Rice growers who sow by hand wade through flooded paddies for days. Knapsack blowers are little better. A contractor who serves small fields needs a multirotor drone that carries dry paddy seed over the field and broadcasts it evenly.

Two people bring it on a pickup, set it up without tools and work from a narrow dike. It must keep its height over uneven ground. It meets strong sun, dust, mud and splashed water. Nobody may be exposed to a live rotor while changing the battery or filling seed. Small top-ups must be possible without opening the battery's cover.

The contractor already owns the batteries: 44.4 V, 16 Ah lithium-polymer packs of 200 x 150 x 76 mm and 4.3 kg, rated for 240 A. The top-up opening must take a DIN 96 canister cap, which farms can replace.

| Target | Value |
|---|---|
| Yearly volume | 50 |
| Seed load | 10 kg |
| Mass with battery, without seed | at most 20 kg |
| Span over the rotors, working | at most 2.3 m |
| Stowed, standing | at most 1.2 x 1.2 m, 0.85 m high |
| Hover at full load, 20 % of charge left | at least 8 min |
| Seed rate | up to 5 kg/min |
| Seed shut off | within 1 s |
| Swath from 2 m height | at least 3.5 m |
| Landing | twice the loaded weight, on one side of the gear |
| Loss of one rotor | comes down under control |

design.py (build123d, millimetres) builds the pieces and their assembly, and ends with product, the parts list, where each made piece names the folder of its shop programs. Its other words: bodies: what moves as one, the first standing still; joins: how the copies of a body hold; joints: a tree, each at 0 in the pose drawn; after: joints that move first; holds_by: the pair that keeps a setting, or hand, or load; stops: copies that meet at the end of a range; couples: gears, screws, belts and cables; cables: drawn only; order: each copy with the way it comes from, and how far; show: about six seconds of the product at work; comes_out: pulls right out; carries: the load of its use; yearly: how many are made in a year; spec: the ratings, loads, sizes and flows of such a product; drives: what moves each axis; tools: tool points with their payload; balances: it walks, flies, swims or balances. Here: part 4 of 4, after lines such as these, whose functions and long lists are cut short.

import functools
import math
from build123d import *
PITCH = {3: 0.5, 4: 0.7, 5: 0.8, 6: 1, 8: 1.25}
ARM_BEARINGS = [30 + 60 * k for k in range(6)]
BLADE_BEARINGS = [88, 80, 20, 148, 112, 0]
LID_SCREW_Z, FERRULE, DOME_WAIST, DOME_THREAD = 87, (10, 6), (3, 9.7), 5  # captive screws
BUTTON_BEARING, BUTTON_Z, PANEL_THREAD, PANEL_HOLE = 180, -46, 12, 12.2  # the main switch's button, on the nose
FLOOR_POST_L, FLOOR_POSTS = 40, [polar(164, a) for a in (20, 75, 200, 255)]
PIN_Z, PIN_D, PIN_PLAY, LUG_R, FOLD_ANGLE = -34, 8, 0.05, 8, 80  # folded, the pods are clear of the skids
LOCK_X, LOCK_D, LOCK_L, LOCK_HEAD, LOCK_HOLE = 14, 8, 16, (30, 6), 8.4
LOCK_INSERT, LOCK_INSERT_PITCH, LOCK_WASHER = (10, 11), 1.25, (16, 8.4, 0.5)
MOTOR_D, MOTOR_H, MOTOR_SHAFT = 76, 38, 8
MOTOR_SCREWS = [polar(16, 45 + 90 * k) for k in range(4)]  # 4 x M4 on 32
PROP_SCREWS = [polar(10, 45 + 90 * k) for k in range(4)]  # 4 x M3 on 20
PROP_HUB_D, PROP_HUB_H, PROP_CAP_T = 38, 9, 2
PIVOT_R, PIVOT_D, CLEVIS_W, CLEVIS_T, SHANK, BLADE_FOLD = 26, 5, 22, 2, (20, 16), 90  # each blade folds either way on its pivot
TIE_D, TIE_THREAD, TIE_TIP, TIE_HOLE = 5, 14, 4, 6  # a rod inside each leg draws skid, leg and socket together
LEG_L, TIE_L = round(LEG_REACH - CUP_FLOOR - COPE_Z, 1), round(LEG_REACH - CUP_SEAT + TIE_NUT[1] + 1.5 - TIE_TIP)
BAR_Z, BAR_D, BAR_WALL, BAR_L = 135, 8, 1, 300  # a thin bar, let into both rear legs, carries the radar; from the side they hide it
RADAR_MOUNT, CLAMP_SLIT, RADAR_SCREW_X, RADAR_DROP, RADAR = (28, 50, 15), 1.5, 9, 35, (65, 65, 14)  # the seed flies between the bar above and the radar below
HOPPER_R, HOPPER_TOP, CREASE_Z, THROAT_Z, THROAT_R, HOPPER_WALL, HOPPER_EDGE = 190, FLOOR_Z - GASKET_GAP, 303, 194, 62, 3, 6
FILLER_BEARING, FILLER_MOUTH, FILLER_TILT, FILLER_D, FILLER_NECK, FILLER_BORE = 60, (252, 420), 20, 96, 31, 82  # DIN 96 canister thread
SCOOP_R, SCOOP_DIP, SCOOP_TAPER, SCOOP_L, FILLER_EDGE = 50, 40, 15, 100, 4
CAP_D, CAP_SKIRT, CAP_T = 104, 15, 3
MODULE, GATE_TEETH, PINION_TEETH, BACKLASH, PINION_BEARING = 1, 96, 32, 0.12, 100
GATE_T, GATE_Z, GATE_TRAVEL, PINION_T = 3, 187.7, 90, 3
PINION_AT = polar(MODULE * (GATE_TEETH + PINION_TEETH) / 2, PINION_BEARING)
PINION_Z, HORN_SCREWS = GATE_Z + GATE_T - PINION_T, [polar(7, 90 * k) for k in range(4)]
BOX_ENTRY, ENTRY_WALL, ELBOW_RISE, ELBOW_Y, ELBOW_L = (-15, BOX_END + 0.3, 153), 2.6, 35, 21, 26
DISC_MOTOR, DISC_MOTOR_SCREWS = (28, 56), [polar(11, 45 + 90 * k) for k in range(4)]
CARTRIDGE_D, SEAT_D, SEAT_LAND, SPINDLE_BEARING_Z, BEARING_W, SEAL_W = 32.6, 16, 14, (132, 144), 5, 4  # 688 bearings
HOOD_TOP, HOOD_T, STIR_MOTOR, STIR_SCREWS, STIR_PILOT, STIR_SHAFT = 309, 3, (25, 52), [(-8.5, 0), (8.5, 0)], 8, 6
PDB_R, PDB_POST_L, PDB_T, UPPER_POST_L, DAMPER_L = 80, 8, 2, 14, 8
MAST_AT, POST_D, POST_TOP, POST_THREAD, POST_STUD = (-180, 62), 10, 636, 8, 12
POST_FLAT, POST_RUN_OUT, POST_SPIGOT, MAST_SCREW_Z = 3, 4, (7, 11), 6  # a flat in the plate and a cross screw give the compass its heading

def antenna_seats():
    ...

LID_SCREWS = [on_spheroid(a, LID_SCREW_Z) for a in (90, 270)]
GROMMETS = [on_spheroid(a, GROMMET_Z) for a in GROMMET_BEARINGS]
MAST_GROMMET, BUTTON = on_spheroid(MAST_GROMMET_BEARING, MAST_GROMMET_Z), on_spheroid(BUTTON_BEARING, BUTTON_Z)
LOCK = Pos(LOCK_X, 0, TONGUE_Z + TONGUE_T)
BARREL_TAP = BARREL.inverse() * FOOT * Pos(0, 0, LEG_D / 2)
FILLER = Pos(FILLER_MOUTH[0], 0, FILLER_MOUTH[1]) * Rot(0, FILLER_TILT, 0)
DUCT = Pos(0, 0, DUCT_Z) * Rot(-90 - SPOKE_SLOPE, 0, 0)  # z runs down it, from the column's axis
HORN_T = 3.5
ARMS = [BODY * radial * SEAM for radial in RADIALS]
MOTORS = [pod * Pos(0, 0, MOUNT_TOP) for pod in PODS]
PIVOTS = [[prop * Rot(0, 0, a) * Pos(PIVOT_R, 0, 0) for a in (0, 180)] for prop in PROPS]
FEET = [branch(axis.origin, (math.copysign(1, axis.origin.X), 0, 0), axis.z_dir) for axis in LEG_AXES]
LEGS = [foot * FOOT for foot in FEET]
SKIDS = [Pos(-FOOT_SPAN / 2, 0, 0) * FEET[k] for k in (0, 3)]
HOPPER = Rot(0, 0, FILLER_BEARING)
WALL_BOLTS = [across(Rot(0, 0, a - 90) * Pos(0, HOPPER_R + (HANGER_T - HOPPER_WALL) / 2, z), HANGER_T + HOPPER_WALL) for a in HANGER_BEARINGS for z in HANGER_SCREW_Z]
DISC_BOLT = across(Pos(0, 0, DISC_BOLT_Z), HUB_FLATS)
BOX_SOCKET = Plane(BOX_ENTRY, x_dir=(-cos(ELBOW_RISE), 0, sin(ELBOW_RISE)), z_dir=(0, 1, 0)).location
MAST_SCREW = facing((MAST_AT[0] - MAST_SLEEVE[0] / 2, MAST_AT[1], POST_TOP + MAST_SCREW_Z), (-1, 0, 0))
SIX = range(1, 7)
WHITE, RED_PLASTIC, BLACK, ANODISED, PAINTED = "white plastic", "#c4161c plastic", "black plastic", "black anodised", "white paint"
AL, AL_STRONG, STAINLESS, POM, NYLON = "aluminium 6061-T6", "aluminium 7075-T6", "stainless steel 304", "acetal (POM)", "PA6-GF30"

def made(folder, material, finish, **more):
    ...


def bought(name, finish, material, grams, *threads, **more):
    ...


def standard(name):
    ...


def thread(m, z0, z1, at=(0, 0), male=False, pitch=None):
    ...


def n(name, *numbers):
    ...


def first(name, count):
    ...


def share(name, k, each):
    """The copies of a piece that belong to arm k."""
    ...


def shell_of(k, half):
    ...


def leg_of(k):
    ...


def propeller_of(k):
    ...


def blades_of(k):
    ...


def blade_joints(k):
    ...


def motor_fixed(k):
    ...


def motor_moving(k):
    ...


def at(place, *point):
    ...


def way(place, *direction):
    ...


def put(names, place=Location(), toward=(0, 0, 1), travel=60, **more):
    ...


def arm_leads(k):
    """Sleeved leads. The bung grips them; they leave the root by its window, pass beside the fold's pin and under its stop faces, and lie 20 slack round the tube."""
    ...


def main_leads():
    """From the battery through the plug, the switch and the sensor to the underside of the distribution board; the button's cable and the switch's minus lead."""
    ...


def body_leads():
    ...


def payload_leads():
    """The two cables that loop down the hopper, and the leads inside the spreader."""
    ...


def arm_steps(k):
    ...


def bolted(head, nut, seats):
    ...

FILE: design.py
def assembly_order():
    down = dict(toward=(0, 0, -1))
    roof = [put("Upper plate-1"), put(first("Plate nut", 6), **down), put(["Main socket-1", "Mast washer-1", "Control receiver-1", "Telemetry radio-1"]), put(first("Main socket screw", 2)),
            put("Mast post-1"), put("Mast washer-2", **down), put("Mast nut-1", **down)]
    frame = [put("Lower plate-1"), put(first("Converter nut", 4), **down), put(first("Switch nut", 2)), put(first("Arm root", 6)), put(first("Root screw", 24), **down),
             put(first("Floor post", 4) + ["Main switch-1", "Current sensor-1"], **down), put(first("Floor screw", 4)), put(first("Switch screw", 2), **down),
             put(first("Board post", 4) + ["Payload converter-1", "Avionics converter-1"]), put(first("Deck screw", 4), **down), put(first("Converter screw", 4)),
             {"group": "distribution", "steps": [put("Distribution board-1"), put(first("Arm socket", 6) + first("Arm fuse", 6))]}, put("@distribution"),
             put(first("Autopilot post", 4)), put(first("Damper", 4)), put("Autopilot plate-1"), put(first("Damper screw", 4)), put("Flight controller-1"),
             put(first("Leg stay", 4)), {"group": "roof", "steps": roof}, put("@roof"), put(n("Root screw", *range(25, 49))), put(first("Leg socket", 4), **down), put(first("Socket screw", 12), travel=70)]
    shell = [put("Lower shell-1"), put(first("Seam strip", 6)), put(first("Fill chute", 2), travel=90), *(put(f"Shell grommet-{k}", seat, travel=12) for k, seat in enumerate(GROMMETS, 1)),
             *(put(f"Leg seal-{k + 4}", leg, **down) for k, leg in enumerate(LEGS, 1)), put("Power button-1", BUTTON, travel=22), put("Panel nut-1", BUTTON, travel=20, **down),
             *(step for k, seat in enumerate(antenna_seats(), 1) for step in (put(f"Antenna-{k}", seat, travel=15), put(f"Antenna nut-{k}", seat, travel=12, **down)))]
    spindle = [put(["Disc motor-1", "Disc motor shaft-1"]), put("Disc spindle-1", **down), put("Spindle set screw-1", toward=(1, 0, 0), travel=15)]
    cartridge = [put("Bearing cartridge-1"), put(["Spindle bearing outer ring-2", "Spindle bearing inner ring-2"]), put(["Spindle bearing outer ring-1", "Spindle bearing inner ring-1"], **down), put("Lip seal-1", **down)]
    agitator = [put("Agitator hub-1"), put("Agitator finger-1", toward=(0, 1, 0), travel=15), put("Agitator finger-2", toward=(0, -1, 0), travel=15)]
    throat = [put("Throat-1"), put(["Agitator motor-1", "Agitator motor shaft-1"], travel=140, **down), put(first("Hood screw", 2)), put("Agitator seal-1"),
              {"group": "agitator", "steps": agitator}, put("@agitator", travel=130), put("Agitator set screw-1", toward=(1, 0, 0), travel=15)]
    spreader = [put("Spreader housing-1"), put("Lead duct-1", DUCT, travel=90), {"put": ["Box socket-1"], "path": [[0, -15, 0], [0, 0, -40]]}, put("Panel nut-2", BOX_SOCKET, travel=15), {"group": "spindle", "steps": spindle}, put("@spindle", travel=110),
                {"group": "cartridge", "steps": cartridge}, put("@cartridge", travel=70, **down), put(first("Cartridge screw", 4), **down),
                {"group": "servo", "steps": [put(["Servo case-1", "Servo horn-1"]), put("Servo seal-1", **down)]}, put("@servo"), put(first("Servo screw", 4)),
                put("Gate bush-1"), put("Gate-1"), put("Gate pinion-1"), put(first("Pinion screw", 4)), put("Hood ring-1"), put("Agitator connector-1"),
                {"group": "throat", "steps": throat}, put("@throat", travel=70), put(first("Throat screw", 2)),
                {"group": "cover", "steps": [put("Box cover-1"), put("Cover gasket-1"), put("Spreader board-1"), put(first("Board screw", 2))]}, put("@cover", **down), put(first("Cover screw", 4), **down)]
    hopper = [put("Hopper-1"), {"group": "ring", "steps": [put("Nut ring-1"), put(first("Ring nut", 6))]}, put("@ring", travel=260), put(first("Ring screw", 2), **down),
              *(put(f"Leg seal-{k}", leg, **down) for k, leg in enumerate(LEGS, 1)),
              {"group": "spreader", "steps": spreader}, put("@spreader", travel=145, **down), put(first("Spreader screw", 4), **down), put("Box plug-1", BOX_SOCKET, travel=15),
              put("Spreader disc-1", **down), *bolted("Disc bolt-1", "Disc nut-1", DISC_BOLT)]
    for k in (1, 2):
        hopper += [{"group": f"bracket {k}", "steps": [put(f"Hopper bracket-{k}"), put(f"Hanger nut-{k}", **down)]}, put(f"@bracket {k}")]
    for k, (head, nut) in enumerate(WALL_BOLTS, 1):
        hopper += [put(f"Bracket screw-{k}", head, travel=20), *({"put": [f"Bracket {part}-{k}"], "path": [way(nut, 0, 0, 45), [0, 0, 80]]} for part in ("washer", "nut"))]
    hopper += [put("Hopper gasket-1"), put("Filler cap-1", HOPPER * FILLER, travel=18)]
    gear = [*(put(leg_of(k), leg, travel=240, **down) for k, leg in enumerate(LEGS, 1)), put("Radar bar-1", toward=(0, 1, 0), travel=BAR_L + 5),
            {"put": ["Radar mount-1"], "path": [[0, -100, 0], [0, 0, -60]], "aside": {"Radar bar-1": [0, 70, 0]}}]  # the bar is drawn back out of the left leg, and the mount slipped over its end
    for k, nuts in ((1, (1, 2)), (2, (4, 3))):
        skid = [put(f"Skid-{k}"), *(put(f"Barrel nut-{i}", FEET[i - 1], (1, 0, 0), 200) for i in nuts), *(put(plug, toward=(s, 0, 0), travel=20) for plug, s in zip(share("Skid plug", k, 2), (1, -1)))]
        gear += [{"group": f"skid {k}", "steps": skid}, put(f"@skid {k}", SKIDS[k - 1], travel=30, **down)]
    for k, leg in enumerate(LEGS, 1):
        gear += [put(f"Tie rod-{k}", leg, travel=540), put(f"Tie nut-{k}", leg, travel=80)]
    gear += [put(first("Radar spacer", 2), **down), put("Radar altimeter-1", **down), put(first("Radar screw", 2), travel=60)]
    upper = [put("Upper shell-1"), put("Mast grommet-1", MAST_GROMMET, travel=12), *(put(f"Dome nut-{k}", seat, travel=12, **down) for k, seat in enumerate(LID_SCREWS, 1))]
    mast = [put("Mast sleeve-1"), put("Mast-1"), put("Mast head-1"), put("Satellite receiver-1")]
    return [*frame, {"group": "shell", "steps": shell}, put("@shell", travel=170, **down), put(n("Floor screw", 5, 6, 7, 8), **down), put(first("Hanger sleeve", 2), **down),
            {"group": "hopper", "steps": hopper}, put("@hopper", **down), put(first("Hanger screw", 2), travel=110), *gear, {"put": first("Cable tie", 2), "in_place": "tied"},
            {"group": "upper", "steps": upper}, put("@upper", travel=160),
            *(step for k in SIX for step in arm_steps(k)), {"group": "mast", "steps": mast}, put("@mast", travel=20), put("Mast screw-1", MAST_SCREW, travel=12), {"put": ["Cable tie-3"], "in_place": "tied"},
            put(first("Tray spacer", 4)), put("Battery tray-1", travel=90), put(first("Tray screw", 4)), put(["Battery pad-1", *first("Lip pad", 2)], travel=90), put("Battery-1", travel=90), {"put": first("Battery strap", 2), "in_place": "wound"},
            put(["Main plug-1", *first("Chute plug", 2)]), put("Dome-1", travel=80), *(put([f"Dome ferrule-{k}", f"Dome screw-{k}"], seat, travel=15) for k, seat in enumerate(LID_SCREWS, 1)),
            *(put(names, ARMS[k - 1], travel=25) for k in SIX for names in ([propeller_of(k), *blades_of(k)], f"Propeller cap-{k}", share("Propeller screw", k, 4)))]


MOTOR = "brushless outrunner motor 6215, 160 rpm/V, 44.4 V 1600 W"
SERVO_UNIT = "waterproof low-profile digital servo 40 x 20, 5 V, 0.65 N m, 270 degrees, with round horn"
PROPELLERS = {hand: f"folding propeller 630 x 200, {hand.lower()}, carbon-filled nylon blades on friction pivots" for hand in ("Anticlockwise", "Clockwise")}
CAPTIVE_SCREW = "captive knurled panel screw M4, self-locking, with bond-on ferrule"
DISC_UNIT = "planetary gear motor 28 mm, 12 V 20 W, 5:1, 1000 rpm"
STIR_UNIT = "planetary gear motor 25 mm with 6 mm shaft, 12 V 4 W, 60 rpm"
UNLOCKED = 360 * 20
SPIN = {f"rotor {k}": -1 if k % 2 else 1 for k in SIX}


def stowed(k):
    """Before an arm is folded: its lock out, and both blades laid back along it."""
    return {f"lock {k}": UNLOCKED, f"rotor {k}": (90 + ARM_BEARINGS[k - 1] - BLADE_BEARINGS[k - 1]) % 360, **dict(zip(blade_joints(k), (BLADE_FOLD, -BLADE_FOLD)))}


def at_work(turns, **more):
    return {**{name: 360 * turns * sense for name, sense in SPIN.items()}, **more}


product = {
    "name": "Six-rotor seed broadcasting drone",
    "yearly": 50,
    # Screws in metal threads that have no lock nut or patch are set with thread locker. Clinch nuts are of the hardened kind, for stainless and 7075 sheet.
    "pieces": {
        "Lower plate": made("lower_plate", AL_STRONG, ANODISED),
        "Upper plate": made("upper_plate", AL_STRONG, ANODISED),
        "Arm root": made("arm_root", AL, "light grey anodised"),
        "Root screw": standard("ISO4762 M4x10"),
        "Floor post": bought("hexagon standoff M4 x 40, female both ends", "aluminium", AL, 3.5, thread(4, 0, 15), thread(4, FLOOR_POST_L, FLOOR_POST_L - 15)),
        "Floor screw": standard("ISO7380 M4x12"),
        "Lower shell": made("lower_shell", "ASA", WHITE),
        "Upper shell": made("upper_shell", "ASA", WHITE),
        "Seam strip": made("seam_strip", "ASA", WHITE),
        "Dome": made("dome", "ASA", WHITE),
        "Dome ferrule": bought(CAPTIVE_SCREW, "stainless steel", STAINLESS, 3),
        "Dome screw": bought(CAPTIVE_SCREW, "stainless steel", STAINLESS, 6, thread(4, -DOME_WAIST[1], -DOME_WAIST[1] - DOME_THREAD, male=True)),
        "Dome nut": bought("bond-on nut plate M4", "stainless steel", STAINLESS, 2, thread(4, 0, 5)),
        "Shell grommet": bought("slit sleeved cable grommet 5 x 13 x 1.5", "black rubber", "rubber EPDM", 1),
        "Mast grommet": bought("slit sleeved cable grommet 2.6 x 10 x 1.5", "black rubber", "rubber EPDM", 0.7),
        "Cable tie": bought("cable tie 2.5 x 100", BLACK, "PA6", 0.1),
        "Antenna": bought("whip antenna 2.4 GHz with bulkhead stud", BLACK, "TPE", 9, thread(6, 0, -7, male=True, pitch=0.75)),
        "Antenna nut": standard("ISO4035 M6x0.75"),
        "Power button": bought("sealed latching push button 12 mm with ring lamp, 60 V 0.1 A", "stainless steel", STAINLESS, 8, thread(PANEL_THREAD, 0, -9, male=True, pitch=1)),
        "Panel nut": bought("panel nut M12 x 1, 14 across flats", "nickel", "brass C360", 1.2, thread(PANEL_THREAD, 0, 2.5, pitch=1)),
        "Fill chute": made("fill_chute", "ASA", WHITE),
        "Chute plug": bought("tapered plug with grip for a 50 mm bore", "white rubber", "TPE", 6),

        "Arm knuckle": made("arm_knuckle", AL, "light grey anodised"),
        "Hinge pin": made("hinge_pin", "alloy steel 42CrMo4", "nickel"),
        "Thrust plate": made("thrust_plate", STAINLESS, "stainless steel"),
        "Hinge lining": made("hinge_lining", "phenolic laminate", "brown plastic"),
        "Hinge washer": bought("DIN 988 shim 6 x 12 x 0.5", "stainless steel", "stainless spring steel 301", 0.3),
        "Hinge spring": bought("disc springs 12 x 4.2 x 0.6, three nested, 1600 N as fitted", "stainless steel", "stainless spring steel 301", 1.4),
        "Hinge screw": standard("ISO7380 M4x12"),
        "Lead bung": bought("slit three-hole cable bung for a 22 mm bore", "black rubber", "rubber EPDM", 3.5),
        "Lock insert": bought("thin-wall thread insert M8 in M10 x 1.25, 11 long", "stainless steel", "stainless steel 303", 2.4, thread(LOCK_D, LOCK_INSERT[1], 0),
                              thread(LOCK_INSERT[0], 0, LOCK_INSERT[1], male=True, pitch=LOCK_INSERT_PITCH)),
        "Lock washer": standard("DIN137 M8"),
        "Lock screw": bought("knurled thumb screw M8 x 16, nickel-plated steel stud in a nylon head", "dark grey plastic", "steel C45", 14, thread(LOCK_D, 0, -LOCK_L, male=True)),
        "Arm tube": made("arm_tube", AL, "aluminium"),
        "Motor mount": made("motor_mount", AL, ANODISED),
        "Tube pin": bought("ISO 8752 spring pin 4 x 36", "stainless steel", "stainless spring steel 301", 2.3),
        "Pinch screw": standard("ISO4762 M4x18"),
        "Arm liner": made("arm_liner", "ASA", WHITE),
        "White arm upper shell": made("arm_upper_shell", "ASA", WHITE),
        "White arm lower shell": made("arm_lower_shell", "ASA", WHITE),
        "Red arm upper shell": made("arm_upper_shell", "ASA", RED_PLASTIC),
        "Red arm lower shell": made("arm_lower_shell", "ASA", RED_PLASTIC),
        "Pod plug": bought("blind grommet for a 55 mm hole", "white rubber", "TPE", 6),
        "Speed controller": bought("potted brushless speed controller 80 A, 12S", "dark grey anodised", AL, 75),
        "Controller screw": standard("ISO4762 M3x6"),
        "Motor base": bought(MOTOR, ANODISED, AL, 45, *(thread(4, 0, 7.5, p) for p in MOTOR_SCREWS)),
        "Motor stator": bought(MOTOR, "copper", "copper", 150),
        "Motor rotor": bought(MOTOR, ANODISED, AL, 130, *(thread(3, MOTOR_H, MOTOR_H - 7, p) for p in PROP_SCREWS)),
        "Motor bearing outer ring": {"bought": "BEARING 698"},  # sealed, and sold in the motor with its circlip
        "Motor bearing inner ring": {"bought": "BEARING 698"},
        "Motor circlip": bought("DIN 471 circlip 8 x 0.8", "blackened steel", "spring steel", 0.2, flexible=True),
        "Motor screw": standard("ISO10642 M4x10"),
        "Anticlockwise propeller": bought(PROPELLERS["Anticlockwise"], ANODISED, AL, 30),
        "Anticlockwise blade": bought(PROPELLERS["Anticlockwise"], BLACK, "PA6-GF30", 29),
        "Clockwise propeller": bought(PROPELLERS["Clockwise"], ANODISED, AL, 30),
        "Clockwise blade": bought(PROPELLERS["Clockwise"], BLACK, "PA6-GF30", 29),
        "Propeller cap": bought("propeller cover plate, 4 x M3 on 20", ANODISED, AL, 4),
        "Propeller screw": {"bought": "ISO7380 M3x16", "finish": "blackened steel"},

        "Leg socket": made("leg_socket", AL, ANODISED),
        "Leg stay": made("leg_stay", AL, "aluminium"),
        "Socket screw": standard("ISO4762 M4x60"),
        "Leg": made("leg", AL, PAINTED),
        "Right rear leg": made("right_rear_leg", AL, PAINTED),
        "Left rear leg": made("left_rear_leg", AL, PAINTED),
        "Leg seal": bought("silicone sleeve 30 x 34, 30 long", "white rubber", "silicone", 7),
        "Tie rod": made("tie_rod", AL_STRONG, "aluminium", threads=[thread(TIE_D, 0, TIE_THREAD, male=True), thread(TIE_D, TIE_L, TIE_L - TIE_THREAD, male=True)]),
        "Tie nut": standard("ISO7040 M5"),
        "Barrel nut": made("barrel_nut", AL, "aluminium", threads=[{"male": False, "d": TIE_D, "pitch": PITCH[TIE_D], "from": at(BARREL_TAP, 0, 0, 0), "to": [0, 0, 0]}]),
        "Skid": made("skid", AL, PAINTED),
        "Skid plug": bought("ribbed end plug for tube 30 x 1", WHITE, "TPE", 4),
        "Radar bar": made("radar_bar", AL, PAINTED),
        "Radar mount": made("radar_mount", "PA12", BLACK),
        "Radar spacer": bought("round spacer 6 x 3.2 x 35", "aluminium", AL, 1.9),
        "Radar screw": standard("ISO4762 M3x55"),
        "Radar altimeter": bought("radar altimeter 24 GHz with sealed socket, 12 V 1.5 W", BLACK, "PC", 75, *(thread(3, 0, 7, (s * RADAR_SCREW_X, 0)) for s in (-1, 1))),

        "Hopper": made("hopper", "HDPE", WHITE, threads=[{"male": True, "d": FILLER_D, "pitch": 4, "from": at(FILLER, 0, 0, -FILLER_EDGE), "to": at(FILLER, 0, 0, -CAP_SKIRT)}]),  # UV-stabilised grade; the moulded thread is drawn plain
        "Filler cap": bought("canister cap DIN 96 with gasket", WHITE, "PP", 38, thread(FILLER_D, 0, -CAP_SKIRT, pitch=4)),
        "Hopper gasket": made("hopper_gasket", "foam", "black foam"),  # soft EPDM sponge, about 5 kPa as squeezed
        "Hopper bracket": made("hopper_bracket", STAINLESS, "stainless steel"),
        "Bracket screw": standard("ISO7380 M4x12"),
        "Bracket washer": standard("ISO7089 M4"),
        "Bracket nut": standard("ISO10511 M4"),
        "Hanger nut": standard("CLINCH M4"),
        "Hanger sleeve": made("hanger_sleeve", AL, ANODISED),
        "Hanger screw": standard("ISO4762 M4x55"),
        "Nut ring": made("nut_ring", STAINLESS, "stainless steel"),
        "Ring nut": standard("CLINCH M4"),
        "Ring screw": standard("ISO7380 M4x8"),
        "Spreader screw": standard("ISO4762 M4x20"),
        "Spreader housing": made("spreader_housing", NYLON, BLACK),
        "Lead duct": made("lead_duct", AL, "aluminium"),
        "Throat": made("throat", NYLON, BLACK),
        "Throat screw": standard("TAPPING 2.9x9.5"),
        "Hood ring": {"bought": "ORING 35x2", "material": "rubber NBR"},
        "Gate bush": made("gate_bush", STAINLESS, "stainless steel"),
        "Gate": made("gate", POM, WHITE),
        "Servo case": bought(SERVO_UNIT, "blue plastic", "PA6-GF30", 47),
        "Servo seal": bought("self-adhesive EPDM foam tape 6 x 2", "black foam", "foam", 0.2),
        "Servo horn": bought(SERVO_UNIT, "aluminium", AL, 4, *(thread(3, PINION_Z, PINION_Z - HORN_T, p) for p in HORN_SCREWS)),
        "Gate pinion": made("gate_pinion", "stainless steel 303", "stainless steel"),
        "Pinion screw": standard("ISO10642 M3x6"),
        "Servo screw": standard("TAPPING 2.9x9.5"),
        "Box cover": made("box_cover", "PA12", BLACK),
        "Cover gasket": made("cover_gasket", "foam", "black foam"),  # closed-cell EPDM
        "Cover screw": standard("TAPPING 2.9x9.5"),
        "Spreader board": made("spreader_board", "FR4", "green"),  # conformally coated
        "Board screw": standard("TAPPING 2.9x9.5"),
        "Box socket": bought("sealed panel socket M12, T-coded, 4 pins, 12 A", "nickel", "brass C360", 12, thread(PANEL_THREAD, -ENTRY_WALL, 10, male=True, pitch=1)),
        "Box plug": bought("sealed right-angle cable plug M12, T-coded, 4 pins, 12 A", BLACK, "TPU", 14, thread(PANEL_THREAD, 4, 10, pitch=1)),
        "Disc motor": bought(DISC_UNIT, "steel", "steel DC01", 158, *(thread(3, 0, -6, p) for p in DISC_MOTOR_SCREWS)),
        "Disc motor shaft": bought(DISC_UNIT, "steel", "steel C45", 5),
        "Disc spindle": made("disc_spindle", "stainless steel 303", "stainless steel"),
        "Spindle set screw": standard("ISO4026 M3x4"),
        "Bearing cartridge": made("bearing_cartridge", AL, "grey anodised"),
        "Spindle bearing outer ring": {"bought": "BEARING 688"},  # stainless and sealed
        "Spindle bearing inner ring": {"bought": "BEARING 688"},
        "Lip seal": bought("shaft seal 8 x 16 x 4", "black rubber", "rubber NBR", 1),
        "Cartridge screw": standard("ISO4762 M3x45"),
        "Spreader disc": made("spreader_disc", "PA12", BLACK),
        "Disc bolt": standard("ISO4762 M3x20"),
        "Disc nut": standard("ISO10511 M3"),
        "Agitator motor": bought(STIR_UNIT, "steel", "steel DC01", 88, *(thread(3, 0, -6, p) for p in STIR_SCREWS)),
        "Agitator motor shaft": bought(STIR_UNIT, "steel", "steel C45", 5),
        "Hood screw": standard("ISO10642 M3x8"),
        "Agitator seal": bought("shaft seal 14 x 25 x 5", "black rubber", "rubber NBR", 2.5),
        "Agitator connector": bought("two-pin inline plug and socket, 3 A", WHITE, "PA6", 0.6),
        "Agitator hub": made("agitator_hub", STAINLESS, "stainless steel"),
        "Agitator set screw": standard("ISO4026 M3x4"),
        "Agitator finger": made("agitator_finger", STAINLESS, "stainless steel"),

        "Board post": bought("hexagon standoff M3 x 8, male and female", "brass", "brass C360", 1.8, thread(3, 0, 6), thread(3, PDB_POST_L, PDB_POST_L + 6, male=True)),
        "Deck screw": standard("ISO4762 M3x6"),
        "Distribution board": made("distribution_board", "FR4", "black"),
        "Arm socket": bought("XT60PW-F board socket 60 A", "yellow plastic", "PA6", 6),
        "Arm fuse": bought("surface-mount fuse 60 A, 75 V DC", WHITE, "FR4", 1),
        "Arm plug": bought("XT60 cable plug 60 A", "yellow plastic", "PA6", 4),
        "Autopilot post": bought("hexagon standoff M3 x 14, female both ends", "brass", "brass C360", 2.3, thread(3, 0, UPPER_POST_L)),
        "Damper": bought("rubber bobbin mount 8 x 8, M3 male and female", "black rubber", "rubber NR", 1.5, thread(3, 0, -5, male=True), thread(3, DAMPER_L, DAMPER_L - 4.5)),
        "Autopilot plate": made("autopilot_plate", AL_STRONG, ANODISED),
        "Damper screw": standard("ISO7380 M3x6"),
        "Flight controller": bought("flight controller with gyros, accelerometers, barometer and payload hub, 5 V 3 W", "grey anodised", AL, 90),
        "Payload converter": bought("step-down converter 60 V to 12 V 5 A", "blue anodised", AL, 38),
        "Avionics converter": bought("step-down converter 60 V to 5 V 5 A", "blue anodised", AL, 38),
        "Converter nut": standard("CLINCH M4"),
        "Converter screw": standard("ISO7380 M4x8"),
        "Main switch": bought("solid-state battery switch 60 V 150 A, 300 A peak, with soft start and button input", ANODISED, AL, 60),
        "Switch nut": standard("CLINCH M4"),
        "Switch screw": standard("ISO7380 M4x8"),
        "Current sensor": bought("Hall current sensor 250 A", BLACK, "PBT-GF30", 30),
        "Control receiver": bought("radio control receiver 2.4 GHz, 5 V 0.5 W", BLACK, "ABS", 16),
        "Telemetry radio": bought("telemetry radio module, transmitter and receiver 2.4 GHz, 5 V 1 W", BLACK, "ABS", 20),
        "Main socket": bought("anti-spark panel socket QS8, 110 A, 300 A peak", BLACK, "PA6", 28),
        "Main plug": bought("anti-spark battery plug QS8, 110 A, 300 A peak", "red plastic", "PA6", 26),
        "Plate nut": standard("CLINCH M4"),
        "Main socket screw": standard("ISO7380 M4x8"),
        "Tray spacer": made("tray_spacer", AL, "aluminium"),
        "Battery tray": made("battery_tray", "aluminium 5052-H32", ANODISED),
        "Tray screw": standard("ISO7380 M4x16"),
        "Battery pad": made("battery_pad", "foam", "black foam"),
        "Lip pad": bought("self-adhesive EPDM rubber tape 12 x 1", "black rubber", "rubber EPDM", 0.6),
        "Battery": bought("lithium-polymer battery 12S 44.4 V 16 Ah 15C, with protection board, fuse and thermistor", "dark grey plastic", "PC", 4300),
        "Battery strap": bought("hook-and-loop strap 20 x 550", "red fabric", "fabric", 12),
        "Mast post": made("mast_post", AL, "aluminium", threads=[thread(POST_THREAD, -POST_STUD, -POST_RUN_OUT, male=True)]),
        "Mast washer": standard("ISO7089 M8"),
        "Mast nut": standard("ISO4035 M8"),
        "Mast sleeve": made("mast_sleeve", AL, ANODISED),
        "Mast screw": standard("ISO7380 M3x8"),
        "Mast": made("mast", AL, ANODISED),
        "Mast head": made("mast_head", "PA12", WHITE),
        "Satellite receiver": bought("satellite receiver with compass, 5 V 0.3 W", "light grey plastic", "ABS", 22),
    },
    "bodies": {
        "frame": ["Lower plate-1"],
        **{f"arm {k}": [f"Arm knuckle-{k}", f"Lock insert-{k}", f"Arm tube-{k}", f"Motor mount-{k}", *share("Tube pin", k, 2), f"Pinch screw-{k}", f"Arm liner-{k}", shell_of(k, "upper"),
                        shell_of(k, "lower"), f"Pod plug-{k}", f"Speed controller-{k}", *share("Controller screw", k, 2), *share("Motor screw", k, 4), *motor_fixed(k)] for k in SIX},
        **{f"rotor {k}": [*motor_moving(k), propeller_of(k), f"Propeller cap-{k}", *share("Propeller screw", k, 4)] for k in SIX},
        **{joint: [blade] for k in SIX for joint, blade in zip(blade_joints(k), blades_of(k))},
        **{f"lock {k}": [f"Lock screw-{k}", f"Lock washer-{k}"] for k in SIX},
        "gate": ["Gate-1"],
        "pinion": ["Servo horn-1", "Gate pinion-1", *first("Pinion screw", 4)],
        "disc": ["Disc motor shaft-1", "Disc spindle-1", "Spindle set screw-1", *first("Spindle bearing inner ring", 2), "Spreader disc-1", "Disc bolt-1", "Disc nut-1"],
        "agitator": ["Agitator motor shaft-1", "Agitator hub-1", "Agitator set screw-1", *first("Agitator finger", 2)],
    },
    "joins": [
        *([piece, "Lower shell-1", "glue"] for piece in first("Seam strip", 6) + first("Fill chute", 2)),
        *([piece, "Upper shell-1", "glue"] for piece in ["Lower shell-1", *first("Seam strip", 6)]),
        *(join for k in (1, 2) for join in ([f"Dome nut-{k}", "Upper shell-1", "glue"], [f"Dome ferrule-{k}", "Dome-1", "glue"], [f"Chute plug-{k}", f"Fill chute-{k}", "press"],
                                            [f"Shell grommet-{k}", "Lower shell-1", "snap"])), ["Mast grommet-1", "Upper shell-1", "snap"],
        *([tie, grommet, "tie"] for tie, grommet in zip(first("Cable tie", 3), [*first("Shell grommet", 2), "Mast grommet-1"])),
        *(join for k in SIX for join in ([f"Arm tube-{k}", f"Arm knuckle-{k}", "glue"], [f"Motor mount-{k}", f"Arm tube-{k}", "clamp"], [shell_of(k, "upper"), shell_of(k, "lower"), "glue"],
                                         *([shell_of(k, half), f"{part}-{k}", "glue"] for half in ("upper", "lower") for part in ("Arm knuckle", "Arm liner")),
                                         *([pin, f"{part}-{k}", "press"] for pin, part in zip(share("Tube pin", k, 2), ("Arm knuckle", "Motor mount"))),
                                         [f"Pod plug-{k}", shell_of(k, "lower"), "snap"], [f"Lead bung-{k}", f"Arm root-{k}", "press"], [f"Arm socket-{k}", "Distribution board-1", "solder"], [f"Arm fuse-{k}", "Distribution board-1", "solder"])),
        *(join for k in SIX for join in ([f"Motor stator-{k}", f"Motor base-{k}", "press"], [f"Motor circlip-{k}", f"Motor rotor-{k}", "snap"],  # as the motor is sold
                                         *([ring, f"Motor base-{k}", "press"] for ring in share("Motor bearing outer ring", k, 2)),
                                         *([ring, f"Motor rotor-{k}", "press"] for ring in share("Motor bearing inner ring", k, 2)))),
        *(join for k in range(1, 5) for join in ([f"Barrel nut-{k}", f"Skid-{(k + 1) // 2}", "glue"], [f"Skid plug-{k}", f"Skid-{(k + 1) // 2}", "press"],
                                                 [f"Leg seal-{k}", "Hopper-1", "press"], [f"Leg seal-{k + 4}", "Lower shell-1", "press"])),
        *(join for k in (1, 2) for join in ([f"Agitator finger-{k}", "Agitator hub-1", "weld"], [f"Spindle bearing outer ring-{k}", "Bearing cartridge-1", "press"])),
        ["Radar mount-1", "Radar bar-1", "clamp"], ["Lead duct-1", "Spreader housing-1", "glue"], ["Lip seal-1", "Bearing cartridge-1", "press"], ["Agitator seal-1", "Throat-1", "press"],
        *([pad, "Battery tray-1", "glue"] for pad in ("Battery pad-1", *first("Lip pad", 2))), ["Servo seal-1", "Servo case-1", "glue"],
        ["Mast-1", "Mast sleeve-1", "glue"], ["Mast head-1", "Mast-1", "glue"],  # bonded in a jig, the receiver's arrow in line with the cross screw
        *([ring, "Disc spindle-1", "press"] for ring in first("Spindle bearing inner ring", 2)),  # a push fit by hand, so that the cartridge comes off
        *([nut, "Upper plate-1", "press"] for nut in first("Plate nut", 6)), *([nut, "Lower plate-1", "press"] for nut in first("Converter nut", 4) + first("Switch nut", 2)),  # clinched
        *([nut, "Nut ring-1", "press"] for nut in first("Ring nut", 6)), *([f"Hanger nut-{k}", f"Hopper bracket-{k}", "press"] for k in (1, 2)),  # clinched
        *([f"Arm plug-{k}", f"Arm socket-{k}", "press"] for k in SIX), ["Main plug-1", "Main socket-1", "press"],  # plugged in, and held by their sprung contacts
        *([strap, part, "tie"] for strap in first("Battery strap", 2) for part in ("Battery-1", "Battery tray-1")),  # shut by hook and loop
        ["Flight controller-1", "Autopilot plate-1", "glue"], ["Current sensor-1", "Lower plate-1", "glue"], ["Satellite receiver-1", "Mast head-1", "glue"],  # foam tape
        ["Control receiver-1", "Upper plate-1", "glue"], ["Telemetry radio-1", "Upper plate-1", "glue"],  # foam tape
    ],
    "joints": [
        *({"name": f"fold {k}", "type": "hinge", "on": "frame", "moves": f"arm {k}", "at": at(arm, 0, 0, PIN_Z), "axis": way(arm, 0, 1, 0), "range": [0, FOLD_ANGLE],
           "after": stowed(k), "holds_by": [f"Hinge lining-{2 * k}", f"Arm knuckle-{k}"]} for k, arm in zip(SIX, ARMS)),
        *({"name": f"lock {k}", "type": "screw", "on": f"arm {k}", "moves": f"lock {k}", "at": at(arm * LOCK, 0, 0, 0), "axis": way(arm, 0, 0, 1), "pitch": PITCH[LOCK_D], "range": [0, UNLOCKED], "comes_out": True}
          for k, arm in zip(SIX, ARMS)),
        *({"name": f"rotor {k}", "type": "hinge", "on": f"arm {k}", "moves": f"rotor {k}", "at": at(motor, 0, 0, MOTOR_H / 2), "axis": way(motor, 0, 0, 1)} for k, motor in zip(SIX, MOTORS)),
        *({"name": joint, "type": "hinge", "on": f"rotor {k}", "moves": joint, "at": at(pivot, 0, 0, PROP_HUB_H / 2), "axis": way(pivot, 0, 0, 1), "range": [-BLADE_FOLD, BLADE_FOLD],
           "holds_by": [blade, propeller_of(k)]} for k in SIX for joint, blade, pivot in zip(blade_joints(k), blades_of(k), PIVOTS[k - 1])),
        {"name": "gate", "type": "hinge", "on": "frame", "moves": "gate", "at": [0, 0, GATE_Z], "axis": [0, 0, -1], "range": [0, GATE_TRAVEL]},
        {"name": "pinion", "type": "hinge", "on": "frame", "moves": "pinion", "at": [*PINION_AT, PINION_Z], "axis": [0, 0, -1]},
        {"name": "disc", "type": "hinge", "on": "frame", "moves": "disc", "at": [0, 0, SPINDLE_BEARING_Z[1]], "axis": [0, 0, 1]},
        {"name": "agitator", "type": "hinge", "on": "frame", "moves": "agitator", "at": [0, 0, HOOD_TOP], "axis": [0, 0, 1]},
    ],

    "stops": [*({"joint": f"fold {k}", "at": angle, "between": [f"Arm knuckle-{k}", f"Arm root-{k}"]} for k in SIX for angle in (0, FOLD_ANGLE)),
              *({"joint": joint, "at": s * BLADE_FOLD, "between": [blade, propeller_of(k)]} for k in SIX for joint, blade in zip(blade_joints(k), blades_of(k)) for s in (-1, 1))],
    "couples": [{"follows": "pinion", "drive": "gate", "ratio": -GATE_TEETH / PINION_TEETH, "between": ["Gate pinion-1", "Gate-1"]}],
    "drives": [
        *({"joint": f"rotor {k}", "by": [f"Motor stator-{k}", f"Motor rotor-{k}"], "rated": 1.3, "peak": 2.6, "speed": 30000} for k in SIX),
        {"joint": "gate", "by": ["Servo case-1", "Servo horn-1"], "rated": 0.6, "peak": 1.8, "speed": 125},
        {"joint": "disc", "by": ["Disc motor-1", "Disc motor shaft-1"], "rated": 0.1, "peak": 0.3, "speed": 6000},
        {"joint": "agitator", "by": ["Agitator motor-1", "Agitator motor shaft-1"], "rated": 0.35, "peak": 1, "speed": 360},
    ],
    "tools": [{"on": "Hopper-1", "at": [0, 0, CREASE_Z + 40], "payload_kg": 10}],
    "balances": True,  # it flies
    "carries": [{"on": ["Hopper-1"], "newtons": 100}],
    # Rails
    #   44.4 V: battery, 16 Ah, 80 A in hover, 215 A at most; 8 AWG through the anti-spark plug, the main switch and the current sensor to the distribution board.
    #   The main switch is solid-state and lies in the plus lead; a thin minus lead from the socket completes the supply of its gate drive and of the button's lamp.
    #   5 V 5 A: avionics converter, from a fused outlet of that board, to the flight controller; on to the radios and the satellite receiver, and to no payload.
    #   12 V 5 A: payload converter, current-limited, from its own fused outlet to the payload hub, which shares only ground with the 5 V rail; on to the spreader and the radar in their cables.
    #   5 V 2 A: a converter on the spreader board, behind its own fuse, for the gate's servo alone.
    # Loads
    #   Rotor motors, 36 A at most: an 80 A speed controller in each pod, on two 12 AWG leads from an XT60 socket behind its own 60 A fuse, a signal lead from the flight controller and three phase leads.
    #   Disc motor, 3 A, and agitator motor, 0.75 A: a transistor and a shunt each on the spreader board. Gate servo: a three-core lead from that board's controller.
    #   Spreader cable: 12 V, ground, command and status. On a jam, or with no command, the board shuts the gate and stops both motors; it reports jams, and an empty hopper by the agitator's low current.
    #   Sensors: radar, satellite receiver, current sensor and the board's voltage divider each have a lead to the flight controller.
    # Stopping
    #   Loss of signal or a low battery never stops the rotors: the flight controller shuts the spreader, hovers, returns to the take-off point and lands. With no satellite fix it lands where it is, by radar.
    #   In flight only the transmitter's guarded kill switch takes the throttle signal from the six controllers. After 2 s at idle thrust without movement the flight controller takes it too, until the pilot arms again. There are no brakes or encoders.
    #   The button on the nose works the main switch and is lit while the aircraft is live; battery, seed and dome are handled with it off.
    # A sheathed cable of several cores is drawn as one, and the small plugs at boards and modules are left off
    "cables": [*(cable for k in SIX for cable in arm_leads(k)), *main_leads(), *body_leads(), *payload_leads()],
    "order": assembly_order(),
    "show": [
        {"move": at_work(2), "seconds": 1.2},
        {"move": at_work(6, disc=720, agitator=180, gate=GATE_TRAVEL), "seconds": 1.5, "steady": True},
        {"move": at_work(12, disc=2160, agitator=540), "seconds": 2, "steady": True},
        {"move": at_work(15, disc=2520, agitator=720, gate=0), "seconds": 1.3},
    ],
    "spec": {"grams": 15800, "volts": 44.4, "watts": 3500,
             "loads": [{"on": "Motor mount-1", "newtons": 81, "way": way(ARMS[0], 0, 0, 1), "at": at(MOTORS[0], 0, 0, 0)},  # a rotor's full thrust, and the spreader's drives at stall
                       {"joint": "gate", "newton_metres": 1.8}, {"joint": "disc", "newton_metres": 0.3}, {"joint": "agitator", "newton_metres": 1}]},
}
